We make workshop transport equipment and sell it to factories. They want to move pallets, dies and frames between workshops without rails or a driver, so we need a flat platform autonomous mobile robot.

1. Plan for 120 a year. We are a welding, sheet metal and machining shop. Our punch press takes sheet up to 1,270 mm wide, and our one large portal mill is busy, so allow it a single set-up per cart.
2. Carry 2,000 kg centred on the deck, on a pallet or on four feet, each at least 150 mm square.
3. Stay within 2,400 mm long, 1,800 mm wide, 500 mm to the deck and 1,200 kg empty.
4. Travel straight and sideways, and turn on the spot within a 3,000 mm circle. Laden, reach 0.7 m/s and climb 3%.
5. Run 8 hours at an average of 800 W, and recharge from customers' 48 V, 40 A chargers.
6. Work indoors on dry concrete with joints and steps of up to 4 mm.
7. Follow magnetic tape and floor tags. Their readers must stay 10 to 40 mm above the floor.
8. Detect people in whatever direction the cart moves and stop before touching them, with contact detection as a backup. Put an emergency stop at every corner. The cart docks end on against stations on level floor. Work to ISO 3691-4.
9. Without power, the cart must hold itself on the slope. Staff must be able to free it from outside and push it, and it must not drive while freed.
10. One person must reach the whole battery, the fuses and the electronics with the load still on the deck.
11. Our crane lifts the empty cart with a four-leg sling. Keep the lifting points off the deck.
12. Load stops are held by M12 bolts with round heads, 30 mm wide and 8 mm thick. They go in from above and clamp anywhere from 300 to 700 mm from the deck's middle, towards each corner.

**Design reasoning**

**What the wheels must do**

I size everything for 2,000 kg on a cart at its full 1,200 kg, so 3,200 kg. On four supports that is 800 kg, or 7.85 kN, each. Climbing 3% takes 942 N, and rolling at 2.5% takes another 785 N: 1,727 N in all.

Sideways travel decides the layout. Two fixed drive wheels with castors are simplest, but they cannot crab. Four mecanum wheels can, but they need four drives and stand on small rollers that feel every floor joint at 800 kg each. I take two steered drive wheels on one diagonal and two castors on the other, at 800 x 1,200 mm. That gives four supports and four motors. The castors are bought: sprung twin wheels, rated at 1,500 kg each.

**The drive module**

The wheel is 250 mm across, a steel rim with a urethane rubber tread. The steering plate, slewing bearing, springs and deck stack up above it to 450 mm. A 300 mm wheel would lift the deck to 500 mm and its tread pattern past the limit.

Each wheel needs 1,727 / 2 x 0.125 = 108 N·m. A 1 kW servo motor gives 3.2 N·m, and a 50:1 planetary reducer inside the wheel makes that 160 N·m, or about 140 after losses. At 3,000 rpm the cart does 0.785 m/s. The reducer bears 300 N·m, and 600 at peak, against a drive peak of 400. Two 20 mm S355 blocks carry it. The brake's block comes off sideways, so a tyre can be changed without dropping the module.

I let a laden tyre scrub with 0.57 of its load, which is 4.5 kN. Turning it on the spot then takes 4,500 N x 0.082 m / 4 = 92 N·m. A 400 W servo drives through 40:1 and a 22-tooth pinion on a fixed 110-tooth ring, 200:1 together. That gives about 200 N·m and 90° a second.

Since the wheels also run backwards, ±90° covers every direction. I allow ±110°, with a hard stop near 120°. The module's seven cables can then twist down the steering axis, and I need no slip ring for 24 A and encoder signals.

The crossed roller bearing sees a sideways scrub of 4.5 kN at the floor, 297 mm below it. Its equivalent load is 4.5 + 2 x 1,335 / 147.5 + 0.44 x 7.85 = 26 kN, against 76.8 kN static.

**Keeping four wheels on the floor**

Four rigid supports would leave a drive wheel hanging over a 4 mm dip. A swinging arm is stiff mainly in one direction, but this wheel scrubs in all of them. So the module slides on four upright 30 mm posts of hard-chromed C45, in sleeves with two plain bushes 152 mm apart. The scrub puts 4.5 x 352 / 152 / 4 = 2.6 kN on each lower bush, which is 3 MPa. The motor's far end sweeps a radius of 229 mm, and the posts' lowest washers begin at 239.

Four springs give 420 N/mm per module, and each castor has 600. Under the payload the cart sinks 19,620 / 2,040 = about 10 mm of the 15 available.

The posts must stand parallel. Their seats are therefore milled after the frame is welded, all in one set-up on the portal mill.

**Frame and deck**

At 120 a year, sawn hollow section and laser-cut plate in a welding jig suit the shop, and castings would need patterns. The main members are 100 x 100 x 5 mm in S355.

The deck is 5 mm tread plate, in two halves because one piece would be 1,416 mm wide and the punch press takes 1,270. Ribs 6 mm thick stand 120 mm apart beneath it, so a 150 mm foot always reaches a rib or one of the flat bars that carry the deck's edges. The longest rib spans 570 mm. With a whole 4.9 kN foot at its middle it sees 4,905 x 570 / 4 / 4,900 = 143 MPa, without help from the deck. Over the 15 mm plates that hold the drive modules' posts there is room only for ribs 30 mm high, notched to 20 at a slot. They are welded to these plates and are the worst place, at an estimated 190 MPa.

Four slots run towards the corners and end in 36 mm keyholes for the stop bolts. The ribs are notched 10 mm deep where the heads pass.

Hoist rings go on the sides, in bosses that pass right through the main beams.

A laden cart takes 785 N to push on the level, too much for one person. So each end has an eye for a truck's hitch, about 440 mm above the floor, bent from 12 mm bar in S355 and welded to the rim. With the 1,727 N of the slope, its bow sees 1,727 x 62 / 4 / 170 = 157 MPa. If the brakes close while the truck still pulls, they add 3,200 N. That makes 4,927 x 62 / 4 = 76 N·m, and the bow gives way only at 355 x 288 = 102 N·m. It stands out 56 mm, 4 mm less than the scanner guards, so the bumper still touches first.

**Battery on a drawer**

Eight hours at 800 W is 6.4 kWh. Four sealed 12 V, 200 Ah lead-acid blocks hold 9.6 kWh, so a shift uses two thirds. Lithium would be lighter, but the mass limit doesn't force it, and it would need its own management system.

The blocks sit in a tray on telescopic runners, behind a door with four screws. Drawn out 1,100 mm, some 280 kg hangs 868 mm outside the wheels. The other 820 kg of an empty cart holds it down at 400 mm. Only about 580 N more on the tray's end would tip the cart. So a leg in the tray's front drops to the floor as it comes out, and a sprung pin locks it.

**Stopping**

Two 270° scanners at opposite corners cover all sides. Each brake gives 4 x 50 = 200 N·m, together 3,200 N, or 1.0 m/s² at 3,200 kg. With 0.2 s of response the cart stops in 0.47 m, and in 0.59 m down the slope. The scanners' field reaches 0.7 m.

For docking, only the field ahead is muted, with both wheels straight and the speed held to 0.15 m/s. A sprung tube at each end then takes over. It trips after 5 mm. If switch and brake respond within 0.07 s, the cart stops in another 150 x 0.07 + 11 = 22 mm, within a stroke of 30. That response isn't shown yet and must be added up from the data sheets: beyond 0.09 s the stroke is used up, and the docking speed must come down. The tube stands 30 mm ahead of the scanner guards, so they stay untouched. Safety edges line all four sides.

The brakes are applied by springs. A lever on each hangs down to 35 mm above the floor, where a hook reaches it under the skirt. It springs back when the hook is let go. With levers that latch, a laden cart could run away on the slope, at 942 N against 785 N of rolling. Freeing the cart therefore takes two people, who walk beside it and each hold a hook. A switch on each brake keeps the drives off until it has closed.

**Electrics, cables and assembly**

Drives, contactors, branch fuses and controllers share one plate in a box that opens towards a second side door, also with four screws. The controls sit in that door on leads long enough to set it down beside the opening. Cables run in hoops under the beams.

The frame is welded, milled and painted first. End skirts, bumpers and scanners go on next. The modules, built on the bench, go in from below. Then come the wired box, the side skirts and the battery, and last the deck.

**Check against the brief**

- Volume and tooling: met, with sheet under 1,270 mm and one portal set-up.
- Payload: to be load tested; the worst estimate is 190 MPa, in steel that yields at 355.
- Size: met at 2,130 x 1,620 mm over bumpers and scanner guards, and 452 mm over the tread pattern.
- Mass: not shown yet. The parts add up to about 1,100 kg against 1,200, too close for an estimate, so a full parts list must be totalled and the first cart weighed.
- Movement: met, with a turning circle of 2,595 mm, 0.785 m/s, and 108 of 140 N·m on the slope.
- Running time and charging: met on capacity; the 800 W average is to be measured. The socket takes the chargers' 40 A; whether their charging curve suits sealed lead-acid must be asked of the customers.
- Steps of 4 mm: met with a centred load, which leaves about 5 mm of travel. An off-centre load uses that up and runs on to the rubber buffers. Climbing a step from a standstill takes about 5,050 N, and the drives give 6,400 at peak.
- Readers: met, at 30 mm empty and about 20 mm laden.
- People and stops: laid out as asked except for contact along the sides, with a stop button at all four corners. Contact is sensed at the ends but missed along part of the sides, where the scanner guards and hoist rings stand up to 20 mm past the safety edges. The fields there are therefore never muted. The side edges must run on beneath the bumper tubes, as far as the scanner guards reach, and stand out far enough to be pressed first; the width limit leaves 90 mm a side for it, and at 2,130 x 1,800 mm the cart would still turn within 2,789 mm. Still to be worked out are what carries them past the cut-off corners, where no skirt lies behind them, how they pass the tubes, whose undersides are 2 mm lower than the edges' tops, and how deep they must be for the cart to stop before a guard touches. Stopping distances and ISO 3691-4 are to be tested. Docking must stay on level floor, since on a 3% descent the bumper would need about 31 mm.
- No power: holding is met; the brakes hold 3,200 N against 942. Freeing works with two people, and both brakes close when they let go; until then the brake switches bar the cart from driving. Pushing is missed. The force is in hand: rolling alone takes about 290 N empty, which is to be tested by hand, and 785 N laden, which is left to a truck at the eye, and the reducers add their drag. But steering has no brake of its own, so the wheels can wander while a dead cart is pushed. Still to be worked out are a way to turn each by hand, and a lock that holds it at the angle set. A steering motor with a brake built in would be longer, and this one already ends 50 mm above the floor.
- Access and load stops: met. The drawn battery clears the side by 29 mm, with the main fuse on its tray, and the farthest device lies 360 mm inside the other door. The stop bolts clamp from 265 to 761 mm, and their 8 mm heads have 10 mm of room.
- Lifting: met with sling legs of 2.2 m or more, where two legs alone would carry 670 kg each on 2 t rings; shorter ones would lean on the deck's rim.

Two weak spots remain. The wheel cables twist 110° over about 610 mm, which is right at their rating of 180° a metre, so they need a life test. A wheel that wanders to its hard stop twists them by 197° a metre, so their free length must first grow to about 670 mm. The electrical box is vented and suits only a dry workshop.

**Unfelt contact, free steering and short cables**

The model that follows still has the short side edges, free steering and 610 mm of free wheel cable. No cart leaves us until all three are changed.

design.py (build123d, millimetres) builds the pieces and their assembly, and ends with product, the parts list, where each made piece names the folder of its shop programs. Its other words: bodies: what moves as one, the first standing still; joins: how the copies of a body hold; joints: a tree, each at 0 in the pose drawn; stops: copies that meet at the end of a range; couples: gears, screws, belts and cables; rolls: how it runs on the floor; springs: their two ends; cables: drawn only; order: each copy with the way it comes from, and how far; show: about six seconds of the product at work; along: threaded on before the wire is fixed; carries: the load of its use; yearly: how many are made in a year; spec: the ratings, loads, sizes and flows of such a product; drives: what moves each axis; tools: tool points with their payload; tolerances: datums, sizes and fits that matter, by piece. Part 1 of 5:

FILE: design.py
"""Flat platform AGV for 2,000 kg: two steered drive wheels on one diagonal, two sprung castors on the other. The front faces -y."""
import functools
import math

from build123d import *


# ---- Body
WIDTH, LENGTH, HEIGHT, CORNER, FLOOR_GAP = 1500, 1950, 450, 100, 50
SKIN, SKIN_BEND, SEAM = 2, 2, 1
RIM_W, RIM_H = 40, 15
WING_Y = 790  # the end skirts wrap round the corners as far as this
FRAME_X, FRAME_Y, FRAME_TOP = WIDTH / 2 - SKIN, LENGTH / 2 - SKIN, HEIGHT - RIM_H
SKIRT_TOP = FRAME_TOP - SEAM / 2
HIGH_SCREW_Z, MID_SCREW_Z, MID_SCREW_Y, LOW_SCREW_Z, WING_SCREW_Y = 415, 360, 295, 190, 820
RAIL_Z, RAIL_H, RAIL_T, RAIL_R = 160, 12, 8, 3  # the rubbing strip under the stripes

# ---- Welded frame
BEAM, BEAM_WALL, TUBE, TUBE_WALL = 100, 5, 40, 5  # the walls take M6 threads
SIDE_SILL_H, SIDE_SILL_WALL, BEARER_H = 30, 3, 70  # the battery tray runs out over a side sill
SECTION_R = 1.5  # corner radius of hot-finished hollow sections, in walls
BEAM_Z, BEAM_LOW, SILL_TOP = FRAME_TOP - BEAM / 2, FRAME_TOP - BEAM, FLOOR_GAP + TUBE
INNER_X, INNER_Y = FRAME_X - BEAM, FRAME_Y - BEAM
CROSS_Y, BAY_POST_Y, OUTER_POST_Y, END_POST_X = 335, 317, 690, 400
BAY_LENGTH, BAY_Y = INNER_Y - CROSS_Y - BEAM / 2, (INNER_Y + CROSS_Y + BEAM / 2) / 2
SIDE_SILL_TOP = FLOOR_GAP + SIDE_SILL_H
POST_LENGTH, SIDE_POST_LENGTH = BEAM_LOW - SILL_TOP, BEAM_LOW - SIDE_SILL_TOP
CORNER_T, CORNER_W = 6, 130
MITRE_SUM = (WIDTH + LENGTH) / 2 - CORNER - (SKIN + CORNER_T) * math.sqrt(2)  # x + y on the back of a corner plate
END_BEAM_HALF, SIDE_SILL_HALF, END_SILL_HALF = MITRE_SUM - FRAME_Y + BEAM / 2, MITRE_SUM - FRAME_X + TUBE / 2, MITRE_SUM - FRAME_Y + TUBE / 2
WHEEL_X, WHEEL_Y = 400, 600
PAD_T, DRIVE_PAD_Z, DRIVE_PAD_W, CASTOR_PAD_T, CASTOR_PAD_W, CASTOR_WINDOW, WINDOW_R = 15, 400, 170, 12, 260, (160, 90), 40
RIB_T, RIB_H, RIB_X, RIB_NOTCH = 6, 70, (160, 280, 400, 520), 55  # ribs under the deck bear a load that stands on feet; the notches pass the bolts in the deck's slots
SEAT_T, SEAT_W, SPINE_SEAT_W, SIDE_SEAT_L, END_SEAT_L, CROSS_SEAT_L, CROSS_SEAT_X = 10, 30, 80, 1700, 1200, 200, (160, 500)
HOOP_D, HOOP_W, HOOP_H, HOOP_R, HOOP_X, HOOP_Y = 6, 70, 92, 9, 230, (440, 850)
BOSS_D, BOSS_PLAY, BOSS_PROUD, BOSS_THREAD_L, BOSS_DRILL_L, VENT_D = 40, 0.1, 2, 36, 46, 8
BOSS_HEAD_D, BOSS_HEAD_T, BOSS_HOLE = 60, SKIN + BOSS_PROUD, 70  # the head lies on the beam and carries the whole base of a hoist ring; the skirt clears its weld
BOSS_L = BEAM + BOSS_HEAD_T
HOIST_Y, HOIST_Z, HOIST_D, HOIST_H = 580, 385, 56, 30
HANDLE_D, HANDLE_W, HANDLE_H, HANDLE_R, HANDLE_Y = 10, 110, 35, 15, 430
TOW_D, TOW_W, TOW_H, TOW_R = 12, 62, 50, 20  # a truck moves a dead cart by these eyes; they end short of the scanner guards, so that the bumper touches first

# ---- Deck
DECK_T, DECK_GAP = 5, 2  # two halves, since the punch press takes sheet to 1,270 wide
DECK_X, DECK_Y = WIDTH / 2 - RIM_W - DECK_GAP, LENGTH / 2 - RIM_W - DECK_GAP
DECK_CORNER = CORNER - (RIM_W + DECK_GAP) * (2 - math.sqrt(2))
SLOT_W, KEYHOLE_D, SLOT_IN, SLOT_OUT = 16, 36, (180, 195), (537, 585)  # across, along
LUG_L, LUG_W, LUG_H, LUG_PITCH, LUG_ROWS, LUG_COLUMNS = 30, 5, 1.5, 50, 36, 14  # the rolled tread pattern is embossed
SEAM_SCREW_X, EDGE_SCREW_X, DECK_SCREW_Y, END_SCREW_X, END_SCREW_Y = 25, 675, (-825, -275, 275, 825), 350, 905
SINK_D = 13.5  # for ISO 10642 M6

# ---- Fittings on the skirts
LAMP_D, LAMP_Z, LAMP_BASE_H, LAMP_H, LAMP_SCREW_X = 150, 295, 12, 24, 50
SIGN_D, SIGN_T, SIGN_X, SIGN_Z = 105, 1.5, 320, 292
ROOMY_HOLE = 7.5  # for M6 screws that go into the welded frame
PANEL_HOLE, STOP_Z, STOP_WINDOW, LEGEND_D, LEGEND_T = 22.3, 314, 56, 60, 1  # 22.3: the IEC 60947-5-1 panel hole
CONTROL_Z, BUTTON_Y, ISOLATOR_Y, KEY_Y, NOTCH_W, NOTCH_REACH = 250, (-225, -183, -141), -62, 20, 3.2, 13
PEG_D, PEG_DROP = 6, 21  # a peg keeps the isolator from turning in the door
STOP_TURN = 90  # the stop buttons' contact blocks lie on their sides, so that their wires go in level under the beams
STOP_TRAVEL, STOP_DEEP, BUTTON_TRAVEL, BUTTON_DEEP, KEY_DEEP, ISOLATOR_DEEP, SOCKET_DEEP, AERIAL_DEEP, SOUNDER_DEEP = 5, 47, 4, 52, 45, 56, 45, 24, 40
SOCKET_Y, SOCKET_Z, SOCKET_HOLE, AERIAL_Z, SOUNDER_Z = 375, 280, 40.5, 290, 230
DOOR_W, DOOR_TOP, DOOR_SCREW_Z, DOOR_R = 670, 345, 320, 5  # the battery's door
CONTROL_DOOR_LOW, CONTROL_DOOR_TOP, CONTROL_DOOR_LAP = 124, 375, 4  # the controls sit in the door of the electrical box
EDGE_Z, EDGE_H, END_EDGE_DEPTH, SIDE_EDGE_DEPTH, EDGE_CARRIER, EDGE_SCREW_Z = 91, 62, 25, 40, 6, 105
END_EDGE_L, SIDE_EDGE_L, END_EDGE_SCREWS, SIDE_EDGE_SCREWS = 1270, 1570, (-580, -220, 220, 580), (-740, -240, 240, 740)
DOOR_EDGE_L, SHORT_EDGE_L, DOOR_EDGE_SCREWS, SHORT_EDGE_SCREWS = 666, 446, (-220, 220), (-170, 170)  # on the battery's side the edge is in three lengths
SHORT_EDGE_Y = (SIDE_EDGE_L - SHORT_EDGE_L) / 2
END_EDGE_LEAD, SIDE_EDGE_LEAD, LEAD_HOLE, EDGE_SLOT = 150, -350, 14, 10
GUARD_T, GUARD_W, GUARD_L, GUARD_LEG, GUARD_TIP_R, GUARD_TOP, GUARD_LOW, GUARD_NOTCH = 4, 80, 138, 38, 38, 262, 172, 16
GUARD_SCREW_X, GUARD_SCREW_DROP = 28, 24
SCANNER_OUT, SCANNER_W, SCANNER_H, SCANNER_HOLES, SCANNER_LEAD_Z, GROMMET_HOLE = 98, 60, 80, 44, 249, 10

# ---- Bumpers
BUMPER_D, BUMPER_WALL, BUMPER_Z, BUMPER_R, BUMPER_END_Y = 30, 2, 135, 160, 840
BUMPER_OUT, BUMPER_SIDE_GAP = 75, 12  # the tube stands one stroke ahead of the scanners, and its legs clear the skirt when it slews
BUMPER_X = WIDTH / 2 + BUMPER_SIDE_GAP + BUMPER_D / 2
BUMPER_LEG = LENGTH / 2 + BUMPER_OUT - BUMPER_END_Y
STROKE, PLUNGER_D, PLUNGER_HEAD_D, PLUNGER_TAIL, SPIGOT_D, SPIGOT_HOLE, SPIGOT_PAST = 30, 19.8, 25, 90, 16, 18, 9
PIN_D, PIN_PLAY, SLEW_GAP = 6, 0.8, 0.6  # the tube floats on pins in its plungers, so that neither their pitch nor a push at a corner jams them
PIN_L, PIN_WALL, PIN_CHAMFER, PIN_SLOT, PIN_OUT = 32, 1.2, 1.3, 0.72, SKIN + BUMPER_OUT  # ISO 8752; its tapered ends stand out of the tube's thin walls
PLUNGER_FACE, PLUNGER_TIP = PIN_OUT - BUMPER_D / 2 - SLEW_GAP, PIN_OUT + SPIGOT_PAST
PLAIN_BUSH_OD, PLAIN_BUSH_L, PLAIN_BUSH_FLANGE, PLAIN_BUSH_T, COLLAR_D, COLLAR_L = 23, 16.5, 30, 1.5, 32, 14
SPACER_BORE, SPACER_D, SPACER_L, RETURN_SEAT_T, RETURN_SPIGOT_D, RETURN_SPIGOT_L, RETURN_STEM_D = 20, 25, 18.5, 2, 22, 6, 12
COLLAR_Z = -TUBE - PLAIN_BUSH_T - SPACER_L - COLLAR_L
COLLAR_SCREW_L, COLLAR_SCREW_IN, SCREW_SEAT_D, SCREW_SEAT_DEPTH = 10, 4, 6.2, 5.6  # the collar's set screw bottoms in a seat drilled in the plunger, so that the collar cannot slip when the bumper springs back
RETURN_OD, RETURN_WIRE, RETURN_COILS, RETURN_L, RETURN_FREE = 28, 2.5, 5, 54, 62
CAGE_T, CAGE_W, CAGE_RISE, CAGE_FOOT, CAGE_DROP, CAGE_SCREWS = 4, 40, 30, 92, 22, (62, 82)
CAGE_SWITCH, SWITCH_GAP = 24, 1  # the switch is made by the collar at rest, and lets go after 5 mm of the stroke or if it comes loose
CAGE_DEPTH = PLAIN_BUSH_T + SPACER_L + COLLAR_L + RETURN_L + RETURN_SEAT_T
SWITCH_D, SWITCH_L, THIN_NUT_H = 12, 35, 6

# ---- Traction, with sizes along the axle counted from the wheel's middle
WHEEL_D, WHEEL_W, TREAD_EDGE, RIM_D, RIM_RECESS, RIM_WEB, RIM_PCD, RIM_SCREWS = 250, 90, 4, 216, 200, (-29, 5), 184, 8
HUB_D, HUB_HALF, HUB_FLANGE_D, JOURNAL_D, HUB_BEARING_OD, HUB_BEARING_W, HUB_BEARING_Z = 168, 41, 198, 120, 150, 16, 16
CARRIER_D, CARRIER_T, CARRIER_SPIGOT, CARRIER_PCD, CARRIER_SCREWS = 150, 12, 112, 132, 6
BLOCK_IN, BLOCK_T, BLOCK_R, BLOCK_SCREWS, BLOCK_DOWELS = 55, 20, 80, (-96, 96), (-50, 50)
EAR_REACH, EAR_H, EAR_R = 112, 30, 5  # the blocks are screwed on from below by their ears, and the brake's comes off sideways to change a tyre
BLOCK_OUT, BLOCK_MID, DOWEL_D, DOWEL_L, DOWEL_DEPTH = BLOCK_IN + BLOCK_T, BLOCK_IN + BLOCK_T / 2, 8, 24, 12
DOWEL_TIGHT, DOWEL_SLIP = 7.98, 8.2  # the dowels are pressed into the motor's block and slide into the steering plate; the axle places the other block
BRAKE_D, BRAKE_L, BRAKE_PCD, BRAKE_SHAFT = 87, 36.3, 72, 14
RELEASE_Z, RELEASE_L, RELEASE_PIN, RELEASE_SWING = 22, 80, 6, 12  # the hand release hangs down, where a hook reaches it under the skirt
MONITOR_ANGLE, MONITOR_W, MONITOR_H, MONITOR_Z, MONITOR_L = 45, 20, 12, 6, 22  # a switch on each brake feels whether its armature has closed
# Servo frames of 80 and 60 mm: square, length, spigot, screw circle, screw hole, shaft, shaft length, flange, key, key length
TRACTION_MOTOR = dict(square=80, length=150, spigot=70, pcd=90, hole=6.6, shaft=19, out=35, flange=10, key=6, key_l=25)
STEERING_MOTOR = dict(square=60, length=105, spigot=50, pcd=70, hole=5.5, shaft=14, out=30, flange=8, key=5, key_l=16)
KEY_DEPTH = {5: (3, 2.3), 6: (3.5, 2.8)}  # DIN 6885: in the shaft, in the hub
TRACTION_RATIO, STEERING_RATIO = 50, 40

# ---- Steering
PLATE_T, FORK_Z, FORK_W, FORK_L, ARM_W, ARM_L, STOP_ARM_W = 20, 255, 170, 230, 116, 218, 44
FORK_TOP = FORK_Z + PLATE_T
SLEW_BORE, SLEW_OD, SLEW_H, SLEW_PITCH, SLEW_IN_PCD, SLEW_OUT_PCD, SLEW_SCREWS, SLEW_SINK = 90, 210, 25, 147.5, 112, 187, 12, 8.6
SWIVEL_D, SWIVEL_T, SWIVEL_PILOT, SWIVEL_PILOT_H, SWIVEL_LOW_H, SWIVEL_BORE, SWIVEL_MOUTH = 132, 9, 80, 5, 3, 66, 2
# The wheel's cables come down the steering axis and leave through a channel in the steering plate, which takes the place of one screw of the inner ring; a foam pad under the hub grips them
CHANNEL_W, CHANNEL_DEPTH, CABLE_PAD_W, CABLE_PAD_L = 40, 16, 20, 38
SLEW_Z = FORK_TOP + SWIVEL_T
MODULE, RING_TEETH, PINION_TEETH, BACKLASH, ROOT_R = 2.5, 110, 22, 0.2, 1.5
CENTRES = MODULE * (RING_TEETH + PINION_TEETH) / 2
RING_FACE, RING_HUB_H, RING_HUB_D, RING_PCD, RING_SCREWS = 22, 3, 262, 240, 8
GEARBOX_D, GEARBOX_SQUARE, GEARBOX_L, GEARBOX_PCD, GEARBOX_SHAFT, GEARBOX_SHOULDER, GEARBOX_OUT, GEARBOX_FLANGE = 80, 90, 100, 100, 20, 7, 42, 12
PINION_HUB_D, PINION_HUB_H, PINION_FACE, PINION_RECESS_D, PINION_RECESS_H, RETAINER_D, RETAINER_T = 40, 18, 24, 27, 6, 26, 6
RETAINER_Z = GEARBOX_SHOULDER + PINION_HUB_H + PINION_FACE - PINION_RECESS_H
ENCODER_D, ENCODER_L, ENCODER_PILOT, ENCODER_PCD, ENCODER_SHAFT, ENCODER_OUT = 58, 50, 36, 48, 10, 30  # the 58 mm clamping flange
IDLER_RISE, IDLER_HUB_D, IDLER_HUB_H, IDLER_FACE, IDLER_SCREW_H = 15, 30, 24, 12, 10
FLANGE_W, FLANGE_T, FLANGE_SCREWS, IDLER_WINDOW = 80, 4, 60, 64  # the encoder comes out downward with its pinion, and its flange sets the backlash
STOP_D, STOP_H, STOP_SPIGOT, STOP_SPIGOT_L, GROOVE_W, GROOVE_H, STOP_ANGLE, LIMIT_ANGLE, STEER_RANGE = 24, 37, 20, 18, 26, 8, 120, 119, 110
# DIN 3016 clamps, each 1 under its bundle: all of a wheel's cables on the spine, the steering motor's on the support block, the brake's under the steering plate
SPINE_CLIP_D, BLOCK_CLIP_D, PLATE_CLIP_D, CLIP_W, CLIP_WALL, CLIP_FOOT, CLIP_REACH = 20, 13, 8, 15, 3, 2, 15
SPINE_CLIP_Y, BLOCK_CLIP_SCREW, BLOCK_CLIP_TURN, PLATE_CLIP_SCREW = 460, (-60, 55), -45, (0, 98)
SPINE_CLIP_OFFSET, BLOCK_CLIP_OFFSET, PLATE_CLIP_OFFSET = (bore / 2 + CLIP_REACH for bore in (SPINE_CLIP_D, BLOCK_CLIP_D, PLATE_CLIP_D))

# ---- Suspension
SLEW_RECESS, BUMP, REBOUND, CARRIAGE_D, CARRIAGE_WINDOW = 3, 15, 7, 384, 160
GUIDE_X, GUIDE_Y, GUIDE_LOBE = 205, 166, 38  # the guides stand outside the circle that the traction motor sweeps
CARRIAGE_Z = SLEW_Z + SLEW_H - SLEW_RECESS
CARRIAGE_TOP = CARRIAGE_Z + PLATE_T
BUFFER_D, BUFFER_BORE, BUFFER_T = 44, 29, 10  # the rings are stretched on to the posts
SLEEVE_D, SLEEVE_BORE, SLEEVE_L, SLEEVE_TOP, SLEEVE_FLANGE, SLEEVE_FLANGE_T, SLEEVE_PCD, SLEEVE_HOLE = 44, 32, 182, 61, 75, 10, 62, 45  # each sleeve finds its post before its flange is screwed on
BUSH_D, BUSH_L = 34, 30  # ISO 3547 plain bushes at both ends of a sleeve: a tyre that scrubs with 4.5 kN puts 2.6 kN, or 3 MPa, on the lower ones
GUIDE_D, GUIDE_PLAY, GUIDE_THREAD, GUIDE_TOP_L, GUIDE_LOW_L, GUIDE_RELIEF, PILOT_D, PILOT_L = 30, 0.06, 16, 39, 26, 3, 20, 10
SEAT_COLLAR_D, SEAT_FLATS, SEAT_FACE_D, SEAT_SINK, GUIDE_LAND_D, GUIDE_LAND_L, GUIDE_FILLET = 44, 36, 46, 2, 30.4, 3, 1  # the collar carries the wheel's tilting moment
GUIDE_LOW, GUIDE_HIGH = CARRIAGE_Z + SLEEVE_TOP - SLEEVE_L - REBOUND - BUFFER_T, CARRIAGE_Z + SLEEVE_TOP + BUMP + BUFFER_T
GUIDE_L, SEAT_COLLAR_T = DRIVE_PAD_Z + SEAT_SINK - GUIDE_LOW, DRIVE_PAD_Z + SEAT_SINK - GUIDE_HIGH
SPRING_OD, SPRING_WIRE, SPRING_COILS, SPRING_PRELOAD, SPRING_X, SPRING_POCKET, SPRING_SINK = 48, 7.5, 4.5, 7.5, 130, 50, 3  # 420 N/mm a wheel: 3.1 kN empty, 7.5 kN laden
SPRING_Z = CARRIAGE_TOP - SPRING_SINK
SPRING_L = DRIVE_PAD_Z + SPRING_SINK - SPRING_Z

# ---- Castors
CASTOR_TOP, CASTOR_PLATE, CASTOR_HOLES, CASTOR_D, CASTOR_W, CASTOR_TRACK, TRAIL = BEAM_LOW - CASTOR_PAD_T, (175, 140, 12), (140, 105), 200, 42, 48, 70
CASTOR_HEAD_Z, CASTOR_PIVOT, CASTOR_SPRING_Y, CASTOR_SEAT_Z, CASTOR_SWING, CASTOR_HUB = 270, (-18, 185), 95, 216, 9, 45

# ---- Battery and electrics
BATTERY, BATTERY_X, BATTERY_EDGE, POLE_D, POLE_X, POLE_Y, POLE_H = (240, 522, 218), -168, 4, 20, 65, 215, 14
CUSHION_L, CUSHION_T, CUSHION_SQUEEZE, BATTERY_PAD_L, BATTERY_GAP = 940, 8, 2.5, 200, 6  # foam in every gap takes up the blocks' tolerance and lets air pass
TRAY_T, TRAY_Z, TRAY_FRONT, TRAY_BACK, TRAY_SIDE = 3, 87, 576, 538, 100
TRAY_W = BATTERY[1] + 2 * (BATTERY_GAP + TRAY_T)
STRAP_W, STRAP_Y, STRAP_SPAN, STRAP_FOOT, STUD_X = 50, 100, 4 * BATTERY[0] + 5 * BATTERY_GAP, 36, 520
STRAP_H = BATTERY[2] + CUSHION_T - CUSHION_SQUEEZE
BATTERY_Z = TRAY_Z + TRAY_T
RUNNER_L, RUNNER_H, RUNNER_T, RUNNER_WALL, RUNNER_Z, RUNNER_SCREWS = 1100, 80, 25, 3.5, SILL_TOP + BEARER_H / 2, range(-500, 501, 200)
RUNNER_X, SHIM_W, SHIM_T = BATTERY_X - TRAY_FRONT + RUNNER_L / 2, 40, BAY_POST_Y - TUBE / 2 - RUNNER_T - TRAY_W / 2  # the shims are picked to suit the welded frame
# On the tray's front: the main fuse and the battery's socket, each with place, width, length, height; and the pull handle
MAIN_FUSE, BATTERY_SOCKET, TRAY_LUG, BATTERY_PLUG_H = ((-522, 190), 30, 72, 40), ((-532, -190), 44, 60, 45), 12, 45
PULL_X, PULL_Y, PULL_D, PULL_W, PULL_H = -564, 130, 10, 120, 70
# A leg in the tray's front rides on the side sill. As the tray comes out it drops to the floor, and a sprung pin shoots over its top, so that the drawn tray cannot tip the cart
LEG_W, LEG_T, LEG_L, LEG_SLOT_W, LEG_SLOT_L, LEG_AXLE, AXLE_D, ROLLER_D, ROLLER_W, ROLLER_BORE = 50, 30, 227, 20, 36, 12, 10, 40, 19, 10.2
LEG_GUIDE_W, LEG_GUIDE_T, LEG_GUIDE_WALL, LEG_GUIDE_L, LEG_SINK = 60, 40, 4, 200, 25  # the tray sinks about this far under its own weight before the leg bears
LEG_X, LEG_Z = LEG_GUIDE_W / 2 - TRAY_FRONT, SIDE_SILL_TOP + ROLLER_D / 2 - LEG_AXLE
INDEX_PLUNGER_D = 16  # body's thread
INDEX_PLUNGER_PITCH = 1.5  # thread pitch, fine
INDEX_PLUNGER_PIN = 10  # pin diameter, hardened, -0.02 to -0.05
INDEX_PLUNGER_TRAVEL = 8  # the pin stands out by, and draws back by
INDEX_PLUNGER_THREAD = 26  # thread length under the hexagon
INDEX_PLUNGER_AF = 19  # hexagon across flats
INDEX_PLUNGER_HEX = 8  # hexagon height
INDEX_PLUNGER_KNOB = 31  # knob diameter
INDEX_PLUNGER_KNOBH = 29  # knob height
CATCH_Z, LEG_PLAY = LEG_Z + LEG_L - SIDE_SILL_TOP + LEG_SINK + INDEX_PLUNGER_PIN / 2, (LEG_GUIDE_T - LEG_T) / 2 - LEG_GUIDE_WALL
BOX_X, BOX_W, BOX_L, BOX_H, BOX_T, BOX_FLANGE, BOX_LIP, MOUNT_X, MOUNT_Y = 560, 360, 540, 200, 1.5, 17, 14, (-136, 74), 247  # the box is open towards the control door
MOUNT_D, MOUNT_H, MOUNT_STUD, MOUNT_HOLE = 25, 20, 18, 8
BOX_Z = SILL_TOP + MOUNT_H
ENTRY_W, ENTRY_H, ENTRY_R, ENTRY_Z, LID_SCREW_X, LID_SCREW_Y, LID_LIP = 280, 50, 8, 268, (-120, 60), 279.5, 15
VENT_W, VENT_H, VENT_PITCH, VENT_COUNT, VENT_Z = 5, 50, 15, 21, 175
PANEL_W, PANEL_L, PANEL_T = 344, 528, 8
PANEL_TOP = BOX_Z + BOX_T + PANEL_T
# Devices on the mounting plate: place, width, length, height; each has a lug with one M4 screw at each end
LUG_REACH, LUG_T = 6, 3
SLICE_X, SLICE_W, SLICE_PITCH, RAIL_ROWS, RAIL_PITCH = -57, 22.5, 23, 13, 15
SLICES = {"Safety relay module": (0, 1), "Speed monitor": (2, 3), "Safety input module": (4, 5), "Edge evaluator": (6,)}  # the safety controller's modules, in a row beside it
DEVICES = {"Traction drive": ([(-84, -42), (84, -42)], 46, 126, 80), "Steering drive": ([(-28, -42), (28, -42)], 46, 126, 70),
           "Vehicle controller": ([(-146, 105)], 46, 104, 80), "Radio receiver": ([(-146, -170)], 36, 104, 50), "Converter": ([(-146, -38)], 46, 104, 70),
           "Safety controller": ([(-92, 105)], 46, 104, 80), **{name: ([(SLICE_X + SLICE_PITCH * n, 105) for n in slots], SLICE_W, 104, 80) for name, slots in SLICES.items()},
           "Signal terminal rail": ([(145, 145)], 50, 200, 50),
           "Contactor": ([(34, -214), (-42, -214)], 48, 66, 70), "Precharge relay": ([(-4, -214)], 24, 66, 40), "Fuse holder": ([(112, -214)], 30, 72, 40)}
TERMINAL_Y, TERMINAL_W, TERMINAL_L, TERMINAL_H, PLUG_H = -145, 34, 200, 40, 10
BOARD_X, BOARD_Y, BOARD_W, BOARD_L, BOARD_T, BOARD_HOLES, STANDOFF_H = -20, 218, 130, 70, 2, (120, 60), 10
BOARD_OUTPUTS, BOARD_ROW, BOARD_SUPPLY, BOARD_BRAKES, BOARD_CONTROL = (-44, -22, 0, 22, 44), 24, -42, -10, 28
SENSOR_Z, SENSOR_H, SENSOR_OUT, SENSOR_HOLES, HANGER_T, HANGER_W, HANGER_L, HANGER_H, HANGER_SCREW_Z = 30, 25, 32, 60, 3, 100, 50, 35, 74

PRESS, REGISTER_PLAY, RING_PLAY, SHAFT_PLAY, KEY_PLAY = 0.04, 0.05, 0.08, 0.02, 0.05  # on diameters and widths
CLEAR = {3: 3.4, 4: 4.5, 5: 5.5, 6: 6.6, 8: 9, 10: 11, 12: 13.5, 16: 17.5}
PITCH = {3: 0.5, 4: 0.7, 5: 0.8, 6: 1, 8: 1.25, 10: 1.5, 12: 1.75, 16: 2, 20: 2.5}
BASE = (Align.CENTER, Align.CENTER, Align.MIN)
TOP = (Align.CENTER, Align.CENTER, Align.MAX)


# ======== Shapes that several pieces use
def polar(diameter, count, start=0):
    return [(diameter / 2 * math.cos(a), diameter / 2 * math.sin(a)) for a in (math.radians(start + 360 * k / count) for k in range(count))]


def grid(dx, dy, x=0, y=0):
    return [(x + sx * dx / 2, y + sy * dy / 2) for sx in (-1, 1) for sy in (-1, 1)]


def at(points, z):
    return [Pos(x, y, z) for x, y in points]


def turned(*outline):
    """A body of revolution about z from its (radius, z) corners."""
    with BuildPart() as part:
        with BuildSketch(Plane.XZ):
            with BuildLine():
                Polyline(*outline, close=True)
            make_face()
        revolve(axis=Axis.Z)
    return part.part


def ring(bore, outside, low, high):
    return turned((bore / 2, low), (outside / 2, low), (outside / 2, high), (bore / 2, high))


def circle_at(part, d, z):
    return [e for e in part.edges().filter_by(GeomType.CIRCLE) if abs(e.radius - d / 2) < 1e-3 and abs(e.arc_center.Z - z) < 1e-3]


def bars(points, d, low, high):
    """Upright round bars, to add as pins or take away as holes."""
    return [Solid.make_cylinder(d / 2, high - low, Plane((x, y, low))) for x, y in points]


def drills(holes):
    """Holes given as (mouth, direction, diameter, depth, tapped)."""
    return [Solid.make_cylinder(d / 2, depth, Plane(at, z_dir=way)) for at, way, d, depth, _ in holes]


def mitred(half, width, mitre):
    """The plan of a bar along x whose outer face (-y) is the shorter one for a positive mitre."""
    lean = math.tan(math.radians(mitre)) * width / 2
    with BuildSketch() as plan:
        Polygon((-half + lean, -width / 2), (half - lean, -width / 2), (half + lean, width / 2), (-half - lean, width / 2), align=None)
    return plan.sketch


def sawn(w, h, wall, half, mitre=0, holes=()):
    """A length of hollow section (or flat bar, with no wall) along x."""
    with BuildPart() as bar:
        with BuildSketch(Plane.YZ):
            if wall:
                RectangleRounded(w, h, SECTION_R * wall)
                RectangleRounded(w - 2 * wall, h - 2 * wall, (SECTION_R - 1) * wall, mode=Mode.SUBTRACT)
            else:
                Rectangle(w, h)
        extrude(amount=half + w * bool(mitre), both=True)
        if mitre:
            extrude(mitred(half, w, mitre), amount=h, both=True, mode=Mode.INTERSECT)
        if holes:
            add(drills(holes), mode=Mode.SUBTRACT)
    return bar.part


def folded(path, thickness, radius):
    """The section of a folded sheet from the corners of its middle line."""
    points = [Vector(p) for p in path]
    ways = [(b - a).normalized() for a, b in zip(points, points[1:])]
    normals = [Vector(-w.Y, w.X) for w in ways]
    shifts = [(a + b) * (thickness / 2 / (1 + a.dot(b))) for a, b in zip([normals[0], *normals], [*normals, normals[-1]])]
    with BuildSketch() as section:
        with BuildLine():
            Polyline(*[p + s for p, s in zip(points, shifts)], *[p - s for p, s in zip(points, shifts)][::-1], close=True)
        make_face()
        for point, shift, a, b in zip(points[1:], shifts[1:], ways, ways[1:]):
            inward = shift if a.cross(b).Z > 0 else -shift
            fillet(section.vertices().sort_by_distance(point + inward)[0], radius)
            fillet(section.vertices().sort_by_distance(point - inward)[0], radius + thickness)
    return section.sketch


def bent_u(d, width, height, radius, wall=0):
    """A U of rod or tube in the xy plane: its ends on the x axis, its back at y = height."""
    with BuildPart() as bow:
        with BuildLine() as path:
            FilletPolyline((-width / 2, 0), (-width / 2, height), (width / 2, height), (width / 2, 0), radius=radius)
        with BuildSketch(Plane.XZ):
            with Locations((-width / 2, 0)):
                Circle(d / 2)
                if wall:
                    Circle(d / 2 - wall, mode=Mode.SUBTRACT)
        sweep(path=path.line)
    return bow.part


def gear(teeth):
    """Involute spur teeth, 20 degrees, with one tooth on +x."""
    pitch = MODULE * teeth / 2
    base, tip, root = pitch * math.cos(math.radians(20)), pitch + MODULE, pitch - 1.25 * MODULE
    involute = lambda r: math.tan(a := math.acos(min(base / r, 1))) - a
    half = lambda r: (math.pi * MODULE / 2 - BACKLASH) / 2 / pitch + involute(pitch) - involute(r)
    at = lambda r, a: Vector(r * math.cos(a), r * math.sin(a))
    foot, step = root + 0.3 * MODULE, 2 * math.pi / teeth
    flank = [(root, half(foot) + 0.24 * MODULE / root), *((r, half(r)) for r in (foot, (foot + pitch) / 2, pitch, (pitch + tip) / 2, tip))]
    edges = []
    for k in range(teeth):
        up, down = [at(r, k * step - a) for r, a in flank], [at(r, k * step + a) for r, a in flank[::-1]]
        edges += [Edge.make_spline(up), Edge.make_three_point_arc(up[-1], at(tip, k * step), down[0]), Edge.make_spline(down),
                  Edge.make_three_point_arc(down[-1], at(root, (k + 0.5) * step), at(root, (k + 1) * step - flank[0][1]))]
    return Face(Wire(edges))


def key_seat(shaft, key, middle):
    """Where a parallel key lies in a shaft along z, on its +x side."""
    return Plane((shaft / 2 - KEY_DEPTH[key][0], 0, middle), x_dir=(0, 0, 1), z_dir=(1, 0, 0)).location


def shaft_keyway(shaft, key, length, middle):
    return key_seat(shaft, key, middle) * make_key(key, length)


def hub_keyway(shaft, key, low, high, play=0):
    return Solid.make_box(shaft / 2 + KEY_DEPTH[key][1], key + play, high - low, Plane((0, -(key + play) / 2, low)))


# ======== Welded frame
def face_holes(w, wall, places, d=6, tapped=True, side=-1):
    """Holes through the outer (-y) or inner wall of a hollow section, at (x, z)."""
    return [((x, side * w / 2, z), (0, -side, 0), d, wall + 4, tapped) for x, z in places]


def seat_holes(places):
    return [((x, y, SEAT_T / 2), (0, 0, -1), 6, SEAT_T + 4, True) for x, y in places]


def vent(h, wall):
    return [((0, 0, -h / 2), (0, 0, 1), VENT_D, wall + 4, False)]


POST_MID, SIDE_POST_MID = BEAM_LOW - POST_LENGTH / 2, BEAM_LOW - SIDE_POST_LENGTH / 2
HANGER_HOLES = [(s * SENSOR_HOLES / 2, HANGER_SCREW_Z - FLOOR_GAP - TUBE / 2) for s in (-1, 1)]
HIGH_SCREWS, MID_SCREWS = ([(s * y, z) for s in (-1, 1)] for y, z in ((OUTER_POST_Y, HIGH_SCREW_Z), (MID_SCREW_Y, MID_SCREW_Z)))
END_TOP_SCREWS = [(x, HIGH_SCREW_Z) for x in (-END_POST_X, 0, END_POST_X)]
RIM_LEAN = RIM_W * math.tan(math.radians(22.5)) / 2
# Sawn pieces: width, height, wall, half length on the centre line, mitre, holes
SAWN = {
    "Main beam": (BEAM, BEAM, BEAM_WALL, INNER_Y, 0,
                  face_holes(BEAM, BEAM_WALL, [(y, z - BEAM_Z) for y, z in [*HIGH_SCREWS, *MID_SCREWS, (-WING_SCREW_Y, HIGH_SCREW_Z), (WING_SCREW_Y, HIGH_SCREW_Z)]]) + vent(BEAM, BEAM_WALL)
                  + [h for side in (-1, 1) for h in face_holes(BEAM, BEAM_WALL, [(s * HOIST_Y, HOIST_Z - BEAM_Z) for s in (-1, 1)], BOSS_D, False, side)]),
    "End beam": (BEAM, BEAM, BEAM_WALL, END_BEAM_HALF, 45, face_holes(BEAM, BEAM_WALL, [(x, z - BEAM_Z) for x, z in END_TOP_SCREWS]) + vent(BEAM, BEAM_WALL)),
    "Cross beam": (BEAM, BEAM, BEAM_WALL, INNER_X, 0, vent(BEAM, BEAM_WALL)),
    "Middle spine": (BEAM, BEAM, BEAM_WALL, CROSS_Y - BEAM / 2, 0, vent(BEAM, BEAM_WALL)),
    "End spine": (BEAM, BEAM, BEAM_WALL, BAY_LENGTH / 2, 0, vent(BEAM, BEAM_WALL) + [((BAY_Y - SPINE_CLIP_Y, SPINE_CLIP_OFFSET, -BEAM / 2), (0, 0, 1), 6, BEAM_WALL + 4, True)]),
    "Side sill": (TUBE, SIDE_SILL_H, SIDE_SILL_WALL, SIDE_SILL_HALF, 45, vent(SIDE_SILL_H, SIDE_SILL_WALL)),
    "End sill": (TUBE, TUBE, TUBE_WALL, END_SILL_HALF, 45, face_holes(TUBE, TUBE_WALL, HANGER_HOLES, side=1) + vent(TUBE, TUBE_WALL)),
    "Side post": (TUBE, TUBE, TUBE_WALL, SIDE_POST_LENGTH / 2, 0, face_holes(TUBE, TUBE_WALL, [(z - SIDE_POST_MID, 0) for z in (LOW_SCREW_Z, DOOR_SCREW_Z)])),
    "Bumper post": (TUBE, TUBE, TUBE_WALL, POST_LENGTH / 2, 0,
                    face_holes(TUBE, TUBE_WALL, [(LOW_SCREW_Z - POST_MID, 0)]) + face_holes(TUBE, TUBE_WALL, [(BUMPER_Z + z - POST_MID, 0) for z in CAGE_SCREWS], side=1)
                    + [((BUMPER_Z - POST_MID, -TUBE / 2, 0), (0, 1, 0), PLAIN_BUSH_OD, TUBE, False)]),
    "Battery bearer": (TUBE, BEARER_H, TUBE_WALL, FRAME_X - TUBE, 0, face_holes(TUBE, TUBE_WALL, [(RUNNER_X + x, 0) for x in RUNNER_SCREWS])),
    "Box bearer": (TUBE, TUBE, TUBE_WALL, BAY_POST_Y + TUBE / 2, 0, [((s * MOUNT_Y, 0, TUBE / 2), (0, 0, -1), 6, TUBE_WALL + 4, True) for s in (-1, 1)] + face_holes(TUBE, TUBE_WALL, HANGER_HOLES)),
    "Side rim": (RIM_W, RIM_H, 0, LENGTH / 2 - CORNER - RIM_LEAN, -22.5, []),
    "End rim": (RIM_W, RIM_H, 0, WIDTH / 2 - CORNER - RIM_LEAN, -22.5, []),
    "Corner rim": (RIM_W, RIM_H, 0, CORNER / math.sqrt(2) - RIM_LEAN, -22.5, []),
    "Side seat": (SEAT_W, SEAT_T, 0, SIDE_SEAT_L / 2, 0, seat_holes([(y, 0) for y in DECK_SCREW_Y])),
    "End seat": (SEAT_W, SEAT_T, 0, END_SEAT_L / 2, 0, seat_holes([(s * END_SCREW_X, 0) for s in (-1, 1)])),
    "Spine seat": (SPINE_SEAT_W, SEAT_T, 0, SIDE_SEAT_L / 2, 0, seat_holes([(y, s * SEAM_SCREW_X) for y in DECK_SCREW_Y for s in (-1, 1)])),
    "Cross seat": (SEAT_W, SEAT_T, 0, CROSS_SEAT_L / 2, 0, []),
}


def make_main_beam():
    return sawn(*SAWN["Main beam"])


def make_end_beam():
    return sawn(*SAWN["End beam"])


def make_cross_beam():
    return sawn(*SAWN["Cross beam"])


def make_middle_spine():
    return sawn(*SAWN["Middle spine"])


def make_end_spine():
    return sawn(*SAWN["End spine"])


def make_side_sill():
    return sawn(*SAWN["Side sill"])


def make_end_sill():
    return sawn(*SAWN["End sill"])


def make_side_post():
    return sawn(*SAWN["Side post"])


def make_bumper_post():
    return sawn(*SAWN["Bumper post"])


def make_battery_bearer():
    return sawn(*SAWN["Battery bearer"])


def make_box_bearer():
    return sawn(*SAWN["Box bearer"])


def make_side_rim():
    return sawn(*SAWN["Side rim"])


def make_end_rim():
    return sawn(*SAWN["End rim"])


def make_corner_rim():
    return sawn(*SAWN["Corner rim"])


def make_side_seat():
    return sawn(*SAWN["Side seat"])


def make_end_seat():
    return sawn(*SAWN["End seat"])


def make_spine_seat():
    return sawn(*SAWN["Spine seat"])


def make_cross_seat():
    return sawn(*SAWN["Cross seat"])


GUIDES, SPRINGS = grid(2 * GUIDE_X, 2 * GUIDE_Y), grid(2 * SPRING_X, 2 * GUIDE_Y)
GUARD_SCREWS = [(s * GUARD_SCREW_X, z) for z in (GUARD_TOP - GUARD_SCREW_DROP, GUARD_LOW + GUARD_SCREW_DROP) for s in (-1, 1)]


def pad_holes(side):
    """On the inner (-1) or outer (1) drive pad: the guide posts and the springs."""
    return [[(side * x, s * GUIDE_Y) for s in (-1, 1)] for x in (GUIDE_X, SPRING_X)]


def drive_pad_outline(side):
    with BuildSketch() as outline:
        with Locations((side * (INNER_X - WHEEL_X - DRIVE_PAD_W / 2), WHEEL_Y - BAY_Y)):
            Rectangle(DRIVE_PAD_W, BAY_LENGTH)
    return outline.sketch


def drive_pad(side):  # the seats and pilot holes of a wheel's four posts are milled in one set-up after welding
    guides, springs = pad_holes(side)
    with BuildPart() as pad:
        extrude(drive_pad_outline(side), amount=PAD_T)
        add(bars(guides, PILOT_D, 0, PAD_T) + bars(guides, SEAT_FACE_D, 0, SEAT_SINK) + bars(springs, SPRING_POCKET, 0, SPRING_SINK), mode=Mode.SUBTRACT)
    return pad.part


def make_inner_drive_pad():
    return drive_pad(-1)


def make_outer_drive_pad():
    return drive_pad(1)


def make_castor_pad():
    with BuildPart() as pad:
        with BuildSketch():
            with Locations((0, WHEEL_Y - BAY_Y)):
                RectangleRounded(CASTOR_PAD_W, BAY_LENGTH + BEAM, 10)
            with Locations((0, -CASTOR_PLATE[1]), (0, CASTOR_PLATE[1])):
                RectangleRounded(*CASTOR_WINDOW, WINDOW_R, mode=Mode.SUBTRACT)
            with Locations(*grid(*CASTOR_HOLES)):
                Circle(12 / 2, mode=Mode.SUBTRACT)
        extrude(amount=CASTOR_PAD_T)
    return pad.part


def rib(length, height, middle, x):
    """A rib that hangs from the deck's underside, its own x running along the cart from middle; it is notched where the deck's slots cross this x."""
    slot_y = SLOT_IN[1] + (x - SLOT_IN[0]) * (SLOT_OUT[1] - SLOT_IN[1]) / (SLOT_OUT[0] - SLOT_IN[0])
    with BuildPart() as plate:
        with BuildSketch():
            Rectangle(length, height, align=(Align.CENTER, Align.MAX))
            with Locations(*[(s * slot_y - middle, 0) for s in (-1, 1)]):
                RectangleRounded(RIB_NOTCH, 2 * SEAT_T, 3, mode=Mode.SUBTRACT)
        extrude(amount=RIB_T)
    return plate.part


def make_middle_rib():
    return rib(2 * CROSS_Y - BEAM, RIB_H, 0, RIB_X[1])


def make_bay_rib():
    return rib(BAY_LENGTH, RIB_H, -BAY_Y, RIB_X[2])


def make_diaphragm():
    return rib(BAY_LENGTH, HEIGHT - DECK_T - BEAM_LOW, -BAY_Y, RIB_X[3])


def make_pad_rib():
    return rib(BAY_LENGTH, HEIGHT - DECK_T - DRIVE_PAD_Z - PAD_T, -BAY_Y, RIB_X[3])


def make_corner_plate():
    with BuildPart() as plate:
        with BuildSketch():
            with Locations((0, (FLOOR_GAP + FRAME_TOP) / 2)):
                Rectangle(CORNER_W, FRAME_TOP - FLOOR_GAP)
            with Locations((0, STOP_Z)):
                Circle(STOP_WINDOW / 2, mode=Mode.SUBTRACT)
            with Locations((0, SCANNER_LEAD_Z)):
                Circle(GROMMET_HOLE, mode=Mode.SUBTRACT)  # clears the grommet in the skirt
            with Locations(*GUARD_SCREWS):
                Circle(6 / 2, mode=Mode.SUBTRACT)
        extrude(amount=CORNER_T)
    return plate.part


def make_lifting_boss():
    r, head, drill = (BOSS_D - BOSS_PLAY) / 2, BOSS_HEAD_D / 2, (20 - PITCH[20]) / 2
    return turned((0, -BOSS_L), (r - 1, -BOSS_L), (r, 1 - BOSS_L), (r, -BOSS_HEAD_T), (head, -BOSS_HEAD_T), (head, -0.5), (head - 0.5, 0),
                  (10, 0), (10, -BOSS_THREAD_L), (drill, -BOSS_THREAD_L), (drill, -BOSS_DRILL_L), (0, -BOSS_DRILL_L - 0.6 * drill))


def make_handle():
    return bent_u(HANDLE_D, HANDLE_W, HANDLE_H, HANDLE_R)


def make_towing_eye():
    return bent_u(TOW_D, TOW_W, TOW_H, TOW_R)


def make_cable_hoop():
    return bent_u(HOOP_D, HOOP_W, HOOP_H, HOOP_R)


# ======== Deck and skirts
# The deck half lies with x along the cart and y outward from the seam.
DECK_OUTLINE = [(-DECK_Y, SEAM / 2), (DECK_Y, SEAM / 2), (DECK_Y, DECK_X - DECK_CORNER), (DECK_Y - DECK_CORNER, DECK_X), (DECK_CORNER - DECK_Y, DECK_X), (-DECK_Y, DECK_X - DECK_CORNER)]
DECK_SLOTS = [(Vector(s * SLOT_IN[1], SLOT_IN[0]), Vector(s * SLOT_OUT[1], SLOT_OUT[0])) for s in (-1, 1)]
DECK_SCREWS = [(y, x) for x in (SEAM_SCREW_X, EDGE_SCREW_X) for y in DECK_SCREW_Y] + [(s * END_SCREW_Y, END_SCREW_X) for s in (-1, 1)]


def deck_lugs():
    """The tread pattern, crossed at 45 degrees, as (x, y, angle); it keeps clear of slots, screws and corners."""
    def clear(p):
        off_slot = all((p - a - (b - a) * min(max((p - a).dot(b - a) / (b - a).dot(b - a), 0), 1)).length > 35 and (p - b).length > 46 for a, b in DECK_SLOTS)
        return off_slot and all((p - Vector(s)).length > 32 for s in DECK_SCREWS) and abs(p.X) + p.Y < DECK_X + DECK_Y - DECK_CORNER - 32
    lugs = [((i - LUG_ROWS / 2 + 0.5) * LUG_PITCH, (j + 0.5) * LUG_PITCH, 45 if (i + j) % 2 else -45) for i in range(LUG_ROWS) for j in range(LUG_COLUMNS)]
    return [lug for lug in lugs if clear(Vector(lug[:2]))]


def make_deck_plate():
    with BuildPart() as plate:
        with BuildSketch():
            Polygon(*DECK_OUTLINE, align=None)
            for inner, outer in DECK_SLOTS:
                SlotCenterPoint((inner + outer) / 2, outer, SLOT_W, mode=Mode.SUBTRACT)
                with Locations(outer):
                    Circle(KEYHOLE_D / 2, mode=Mode.SUBTRACT)
        extrude(amount=DECK_T)
        with Locations(*[(x, y, DECK_T) for x, y in DECK_SCREWS]):
            CounterSinkHole(CLEAR[6] / 2, SINK_D / 2, counter_sink_angle=90)
    with BuildPart() as lug:
        Wedge(LUG_L + 2 * LUG_H, LUG_H, LUG_W + 2 * LUG_H, LUG_H, LUG_H, LUG_L + LUG_H, LUG_W + LUG_H, rotation=(90, 0, 0), align=(Align.CENTER, Align.MIN, Align.CENTER))
    *skin, foot = lug.faces().sort_by(Axis.Z, reverse=True)
    *faces, top, under = plate.faces().sort_by(SortBy.AREA)
    for side in (top, under):  # each lug stands on the top and is hollow from below
        places = [Location((x, y, side.center().Z), angle) for x, y, angle in deck_lugs()]
        faces += [Face(side.outer_wire(), [*side.inner_wires(), *(place * foot.outer_wire() for place in places)]), *(place * face for place in places for face in skin)]
    return Solid(Shell(faces))


def facing(turn, x, y):
    """A face of the body: the origin on the floor under its middle, -y pointing outward."""
    return Pos(x, y) * Rot(0, 0, turn)


def on(face, x, z, out=0):
    """A place on such a face, with z pointing outward and y up."""
    return face * Pos(x, -out, z) * Rot(90, 0, 0)


HALVES = [Location(), Rot(0, 0, 180)]
ENDS = [half * facing(0, 0, -LENGTH / 2) for half in HALVES]
SIDES = RIGHT, LEFT = [half * facing(90, WIDTH / 2, 0) for half in HALVES]
CORNERS = [half * facing(s * 45, s * (WIDTH - CORNER) / 2, (CORNER - LENGTH) / 2) for half in HALVES for s in (-1, 1)]
SCANNER_CORNERS = CORNERS[::2]

# Holes of the skirts: (along the face, height, diameter), and the length if it is a slot
END_SCREWS = [*END_TOP_SCREWS, (-END_POST_X, LOW_SCREW_Z), (END_POST_X, LOW_SCREW_Z)]
SIDE_SCREWS = [*HIGH_SCREWS, *((s * OUTER_POST_Y, LOW_SCREW_Z) for s in (-1, 1))]
BAY_SCREWS = [(s * BAY_POST_Y, LOW_SCREW_Z) for s in (-1, 1)]
DOOR_SCREWS, CONTROL_DOOR_SCREWS = BAY_SCREWS + [(s * BAY_POST_Y, DOOR_SCREW_Z) for s in (-1, 1)], BAY_SCREWS + MID_SCREWS
SHORT_EDGE_HOLES = [s * SHORT_EDGE_Y + x for s in (-1, 1) for x in SHORT_EDGE_SCREWS]
FRONT_HOLES = [*((x, z, ROOMY_HOLE) for x, z in END_SCREWS), *((x, EDGE_SCREW_Z, CLEAR[5], EDGE_SLOT) for x in END_EDGE_SCREWS), (END_EDGE_LEAD, EDGE_SCREW_Z, LEAD_HOLE), (0, LAMP_Z, LEAD_HOLE),
               *((s * LAMP_SCREW_X, LAMP_Z, CLEAR[5]) for s in (-1, 1)), *((s * END_POST_X, BUMPER_Z, PLAIN_BUSH_FLANGE + 3) for s in (-1, 1))]
PLAIN_FACET_HOLES = [(0, STOP_Z, PANEL_HOLE)]
SCANNER_FACET_HOLES = [*PLAIN_FACET_HOLES, (0, SCANNER_LEAD_Z, GROMMET_HOLE), *((x, z, CLEAR[8]) for x, z in GUARD_SCREWS)]
SIDE_HOLES = [(SIDE_EDGE_LEAD, EDGE_SCREW_Z, LEAD_HOLE), *((s * HOIST_Y, HOIST_Z, BOSS_HOLE) for s in (-1, 1))]
END_SKIRT_HOLES = [(LEFT, [(WING_SCREW_Y, HIGH_SCREW_Z, ROOMY_HOLE)]), (CORNERS[0], SCANNER_FACET_HOLES), (ENDS[0], FRONT_HOLES), (CORNERS[1], PLAIN_FACET_HOLES), (RIGHT, [(-WING_SCREW_Y, HIGH_SCREW_Z, ROOMY_HOLE)])]
SKIRT_NOOK = SKIN / 2 * math.tan(math.radians(22.5))
END_SKIRT_PATH = [(s * x, y) for s in (-1, 1) for x, y in [((WIDTH - SKIN) / 2, -WING_Y - SEAM / 2), ((WIDTH - SKIN) / 2, CORNER - LENGTH / 2 + SKIRT_NOOK), (WIDTH / 2 - CORNER - SKIRT_NOOK, (SKIN - LENGTH) / 2)][::-s]]


def openings(holes, notch=0):
    with BuildSketch() as sketch:
        for x, z, d, *slot in holes:
            with Locations((x, z)):
                SlotOverall(*slot, d) if slot else Circle(d / 2)
                if d == PANEL_HOLE:  # with its notch against turning
                    Rectangle(NOTCH_W, NOTCH_REACH, rotation=notch, align=(Align.CENTER, Align.MIN))
    return sketch.sketch

def make_end_skirt():
    with BuildPart() as skirt:
        with BuildSketch(Plane.XY.offset(FLOOR_GAP)):
            add(folded(END_SKIRT_PATH, SKIN, SKIN_BEND))
        extrude(amount=SKIRT_TOP - FLOOR_GAP, dir=(0, 0, 1))
        for face, holes in END_SKIRT_HOLES:
            extrude(on(face, 0, 0) * openings(holes, STOP_TURN), amount=2 * SKIN, both=True, mode=Mode.SUBTRACT)
    return skirt.part


def fixings(screws, edge_screws=()):
    return [*((x, z, ROOMY_HOLE) for x, z in screws), *((x, EDGE_SCREW_Z, CLEAR[5], EDGE_SLOT) for x in edge_screws)]


def side_skirt(holes, threshold):
    with BuildPart() as skirt:
        with BuildSketch():
            with Locations((0, (FLOOR_GAP + SKIRT_TOP) / 2)):
                RectangleRounded(2 * WING_Y - SEAM, SKIRT_TOP - FLOOR_GAP, 2)
            add(openings(SIDE_HOLES + holes), mode=Mode.SUBTRACT)
            with Locations((0, (threshold + BEAM_LOW) / 2)):  # the doorway
                RectangleRounded(2 * BAY_POST_Y - TUBE, BEAM_LOW - threshold, 2, mode=Mode.SUBTRACT)
        extrude(amount=SKIN)
    return skirt.part


def make_control_skirt():
    return side_skirt(fixings(SIDE_SCREWS + CONTROL_DOOR_SCREWS, SIDE_EDGE_SCREWS), CONTROL_DOOR_LOW + CONTROL_DOOR_LAP)


def make_battery_skirt():
    return side_skirt([*fixings(SIDE_SCREWS + MID_SCREWS + DOOR_SCREWS, SHORT_EDGE_HOLES), (SOCKET_Y, SOCKET_Z, SOCKET_HOLE), (-SOCKET_Y, AERIAL_Z, PANEL_HOLE), (-SOCKET_Y, SOUNDER_Z, PANEL_HOLE)], SIDE_SILL_TOP)


def side_door(low, top, holes):
    with BuildPart() as door:
        with BuildSketch():
            with Locations((0, (low + top) / 2)):
                RectangleRounded(DOOR_W, top - low, DOOR_R)
            add(openings(holes), mode=Mode.SUBTRACT)
        extrude(amount=SKIN)
    return door.part


def make_battery_door():
    return side_door(FLOOR_GAP, DOOR_TOP, fixings(DOOR_SCREWS, DOOR_EDGE_SCREWS))


def make_control_door():
    controls = [(y, CONTROL_Z, PANEL_HOLE) for y in (*BUTTON_Y, ISOLATOR_Y, KEY_Y)]
    return side_door(CONTROL_DOOR_LOW, CONTROL_DOOR_TOP, [*fixings(CONTROL_DOOR_SCREWS), *controls, (ISOLATOR_Y, CONTROL_Z - PEG_DROP, PEG_D + 0.4)])


def make_sign_disc():
    with BuildPart() as disc:
        Cylinder(SIGN_D / 2, SIGN_T, align=BASE)
    return disc.part


GUARD_PATH = [(-GUARD_L, -GUARD_T / 2), (-GUARD_T / 2, -GUARD_T / 2), (-GUARD_T / 2, -GUARD_LEG)]


def make_scanner_guard():
    with BuildPart() as guard:
        with BuildSketch(Plane.YZ):
            add(folded(GUARD_PATH, GUARD_T, GUARD_T))
        extrude(amount=GUARD_W / 2, both=True)
        fillet(guard.edges().filter_by(Axis.Z).group_by(Axis.Y)[0], GUARD_TIP_R)
        with BuildSketch():  # the scanner's lead passes between the two feet
            SlotCenterToCenter(GUARD_NOTCH * 2, GUARD_NOTCH, rotation=90)
        extrude(amount=-GUARD_LEG, mode=Mode.SUBTRACT)
        add(bars(grid(SCANNER_HOLES, SCANNER_HOLES, 0, -SCANNER_OUT), CLEAR[4], -GUARD_T, 0), mode=Mode.SUBTRACT)
        add(drills([((s * GUARD_SCREW_X, 0, -GUARD_SCREW_DROP), (0, -1, 0), 7, GUARD_T, False) for s in (-1, 1)]), mode=Mode.SUBTRACT)
    return guard.part


# ======== Bumpers
def make_bumper_tube():
    with BuildPart() as tube:
        add(bent_u(BUMPER_D, 2 * BUMPER_X, BUMPER_LEG, BUMPER_R, BUMPER_WALL))
        add(drills([((s * END_POST_X, BUMPER_LEG, 0), (0, -1, 0), SPIGOT_HOLE, BUMPER_D, False) for s in (-1, 1)]), mode=Mode.SUBTRACT)
        add(bars([(s * END_POST_X, BUMPER_LEG) for s in (-1, 1)], PIN_D, -BUMPER_D, BUMPER_D), mode=Mode.SUBTRACT)
    return tube.part


SCREW_SEAT = Plane((PLUNGER_D / 2, 0, COLLAR_Z + COLLAR_L / 2), z_dir=(-1, 0, 0))


def make_plunger():
    r, head, tip, shoulder = PLUNGER_D / 2, PLUNGER_HEAD_D / 2, SPIGOT_D / 2, PLAIN_BUSH_T + STROKE
    with BuildPart() as plunger:
        add(turned((0, -PLUNGER_TAIL), (r - 1, -PLUNGER_TAIL), (r, 1 - PLUNGER_TAIL), (r, shoulder), (head, shoulder), (head, PLUNGER_FACE), (tip, PLUNGER_FACE),
                   (tip, PLUNGER_TIP - 1), (tip - 1, PLUNGER_TIP), (0, PLUNGER_TIP)))
        add(drills([((0, tip, PIN_OUT), (0, -1, 0), PIN_D + PIN_PLAY, SPIGOT_D, False)]), mode=Mode.SUBTRACT)
        add(SCREW_SEAT * turned((0, 0), (SCREW_SEAT_D / 2, 0), (SCREW_SEAT_D / 2, SCREW_SEAT_DEPTH - 0.3 * SCREW_SEAT_D), (0, SCREW_SEAT_DEPTH)), mode=Mode.SUBTRACT)
    return plunger.part


CAGE_PATH = [(CAGE_T / 2, CAGE_FOOT), (CAGE_T / 2, CAGE_RISE + CAGE_T / 2), (CAGE_DEPTH + CAGE_T / 2, CAGE_RISE + CAGE_T / 2), (CAGE_DEPTH + CAGE_T / 2, -CAGE_DROP)]


def make_bumper_bracket():  # its origin is where the plunger leaves the back of its post
    with BuildPart() as bracket:
        with BuildSketch(Plane.YZ):
            add(folded(CAGE_PATH, CAGE_T, CAGE_T))
        extrude(amount=CAGE_W / 2, both=True)
        add(drills([*(((0, 0, z), (0, 1, 0), CLEAR[6], CAGE_T, False) for z in CAGE_SCREWS), ((0, CAGE_DEPTH, 0), (0, 1, 0), RETURN_STEM_D, CAGE_T, False),
                    ((0, CAGE_SWITCH, CAGE_RISE), (0, 0, 1), SWITCH_D + 0.5, CAGE_T, False)]), mode=Mode.SUBTRACT)
    return bracket.part


def make_plunger_spacer():  # of plastic, which the switch does not see
    return ring(SPACER_BORE, SPACER_D, 0, SPACER_L)


def make_spring_seat():
    stem, spigot, top = (RETURN_STEM_D + 2 * PRESS) / 2, RETURN_SPIGOT_D / 2, RETURN_SEAT_T + RETURN_SPIGOT_L
    return turned((0, -CAGE_T), (stem - 0.5, -CAGE_T), (stem, 0.5 - CAGE_T), (stem, 0), (RETURN_OD / 2, 0), (RETURN_OD / 2, RETURN_SEAT_T), (spigot, RETURN_SEAT_T), (spigot, top - 1), (spigot - 1, top), (0, top))


def make_bumper_spring():
    return ring(RETURN_OD - 2 * RETURN_WIRE, RETURN_OD, 0, RETURN_L)


# ======== Drive module
LIMITS = [(CENTRES * math.cos(math.radians(a)), CENTRES * math.sin(math.radians(a))) for a in (-LIMIT_ANGLE, LIMIT_ANGLE)]
SLEW_OUT, SLEW_IN, RING_HOLES = polar(SLEW_OUT_PCD, SLEW_SCREWS, 15), polar(SLEW_IN_PCD, SLEW_SCREWS, 180), polar(RING_PCD, RING_SCREWS)
SWIVEL_SCREWS = SLEW_IN[1:]
FORK_SCREWS = [(s * BLOCK_MID, y) for s in (-1, 1) for y in BLOCK_SCREWS]
FORK_DOWELS = [(-BLOCK_MID, y) for y in BLOCK_DOWELS]
SLEEVE_HOLES = polar(SLEEVE_PCD, 4, 45)
SLEEVE_SCREWS = [(x + dx, y + dy) for x, y in GUIDES for dx, dy in SLEEVE_HOLES]
GEARBOX_HOLES = [(x, y - CENTRES) for x, y in polar(GEARBOX_PCD, 4, 45)]
ENCODER_HOLES, FLANGE_HOLES = polar(ENCODER_PCD, 3, 90), grid(FLANGE_SCREWS, FLANGE_SCREWS)
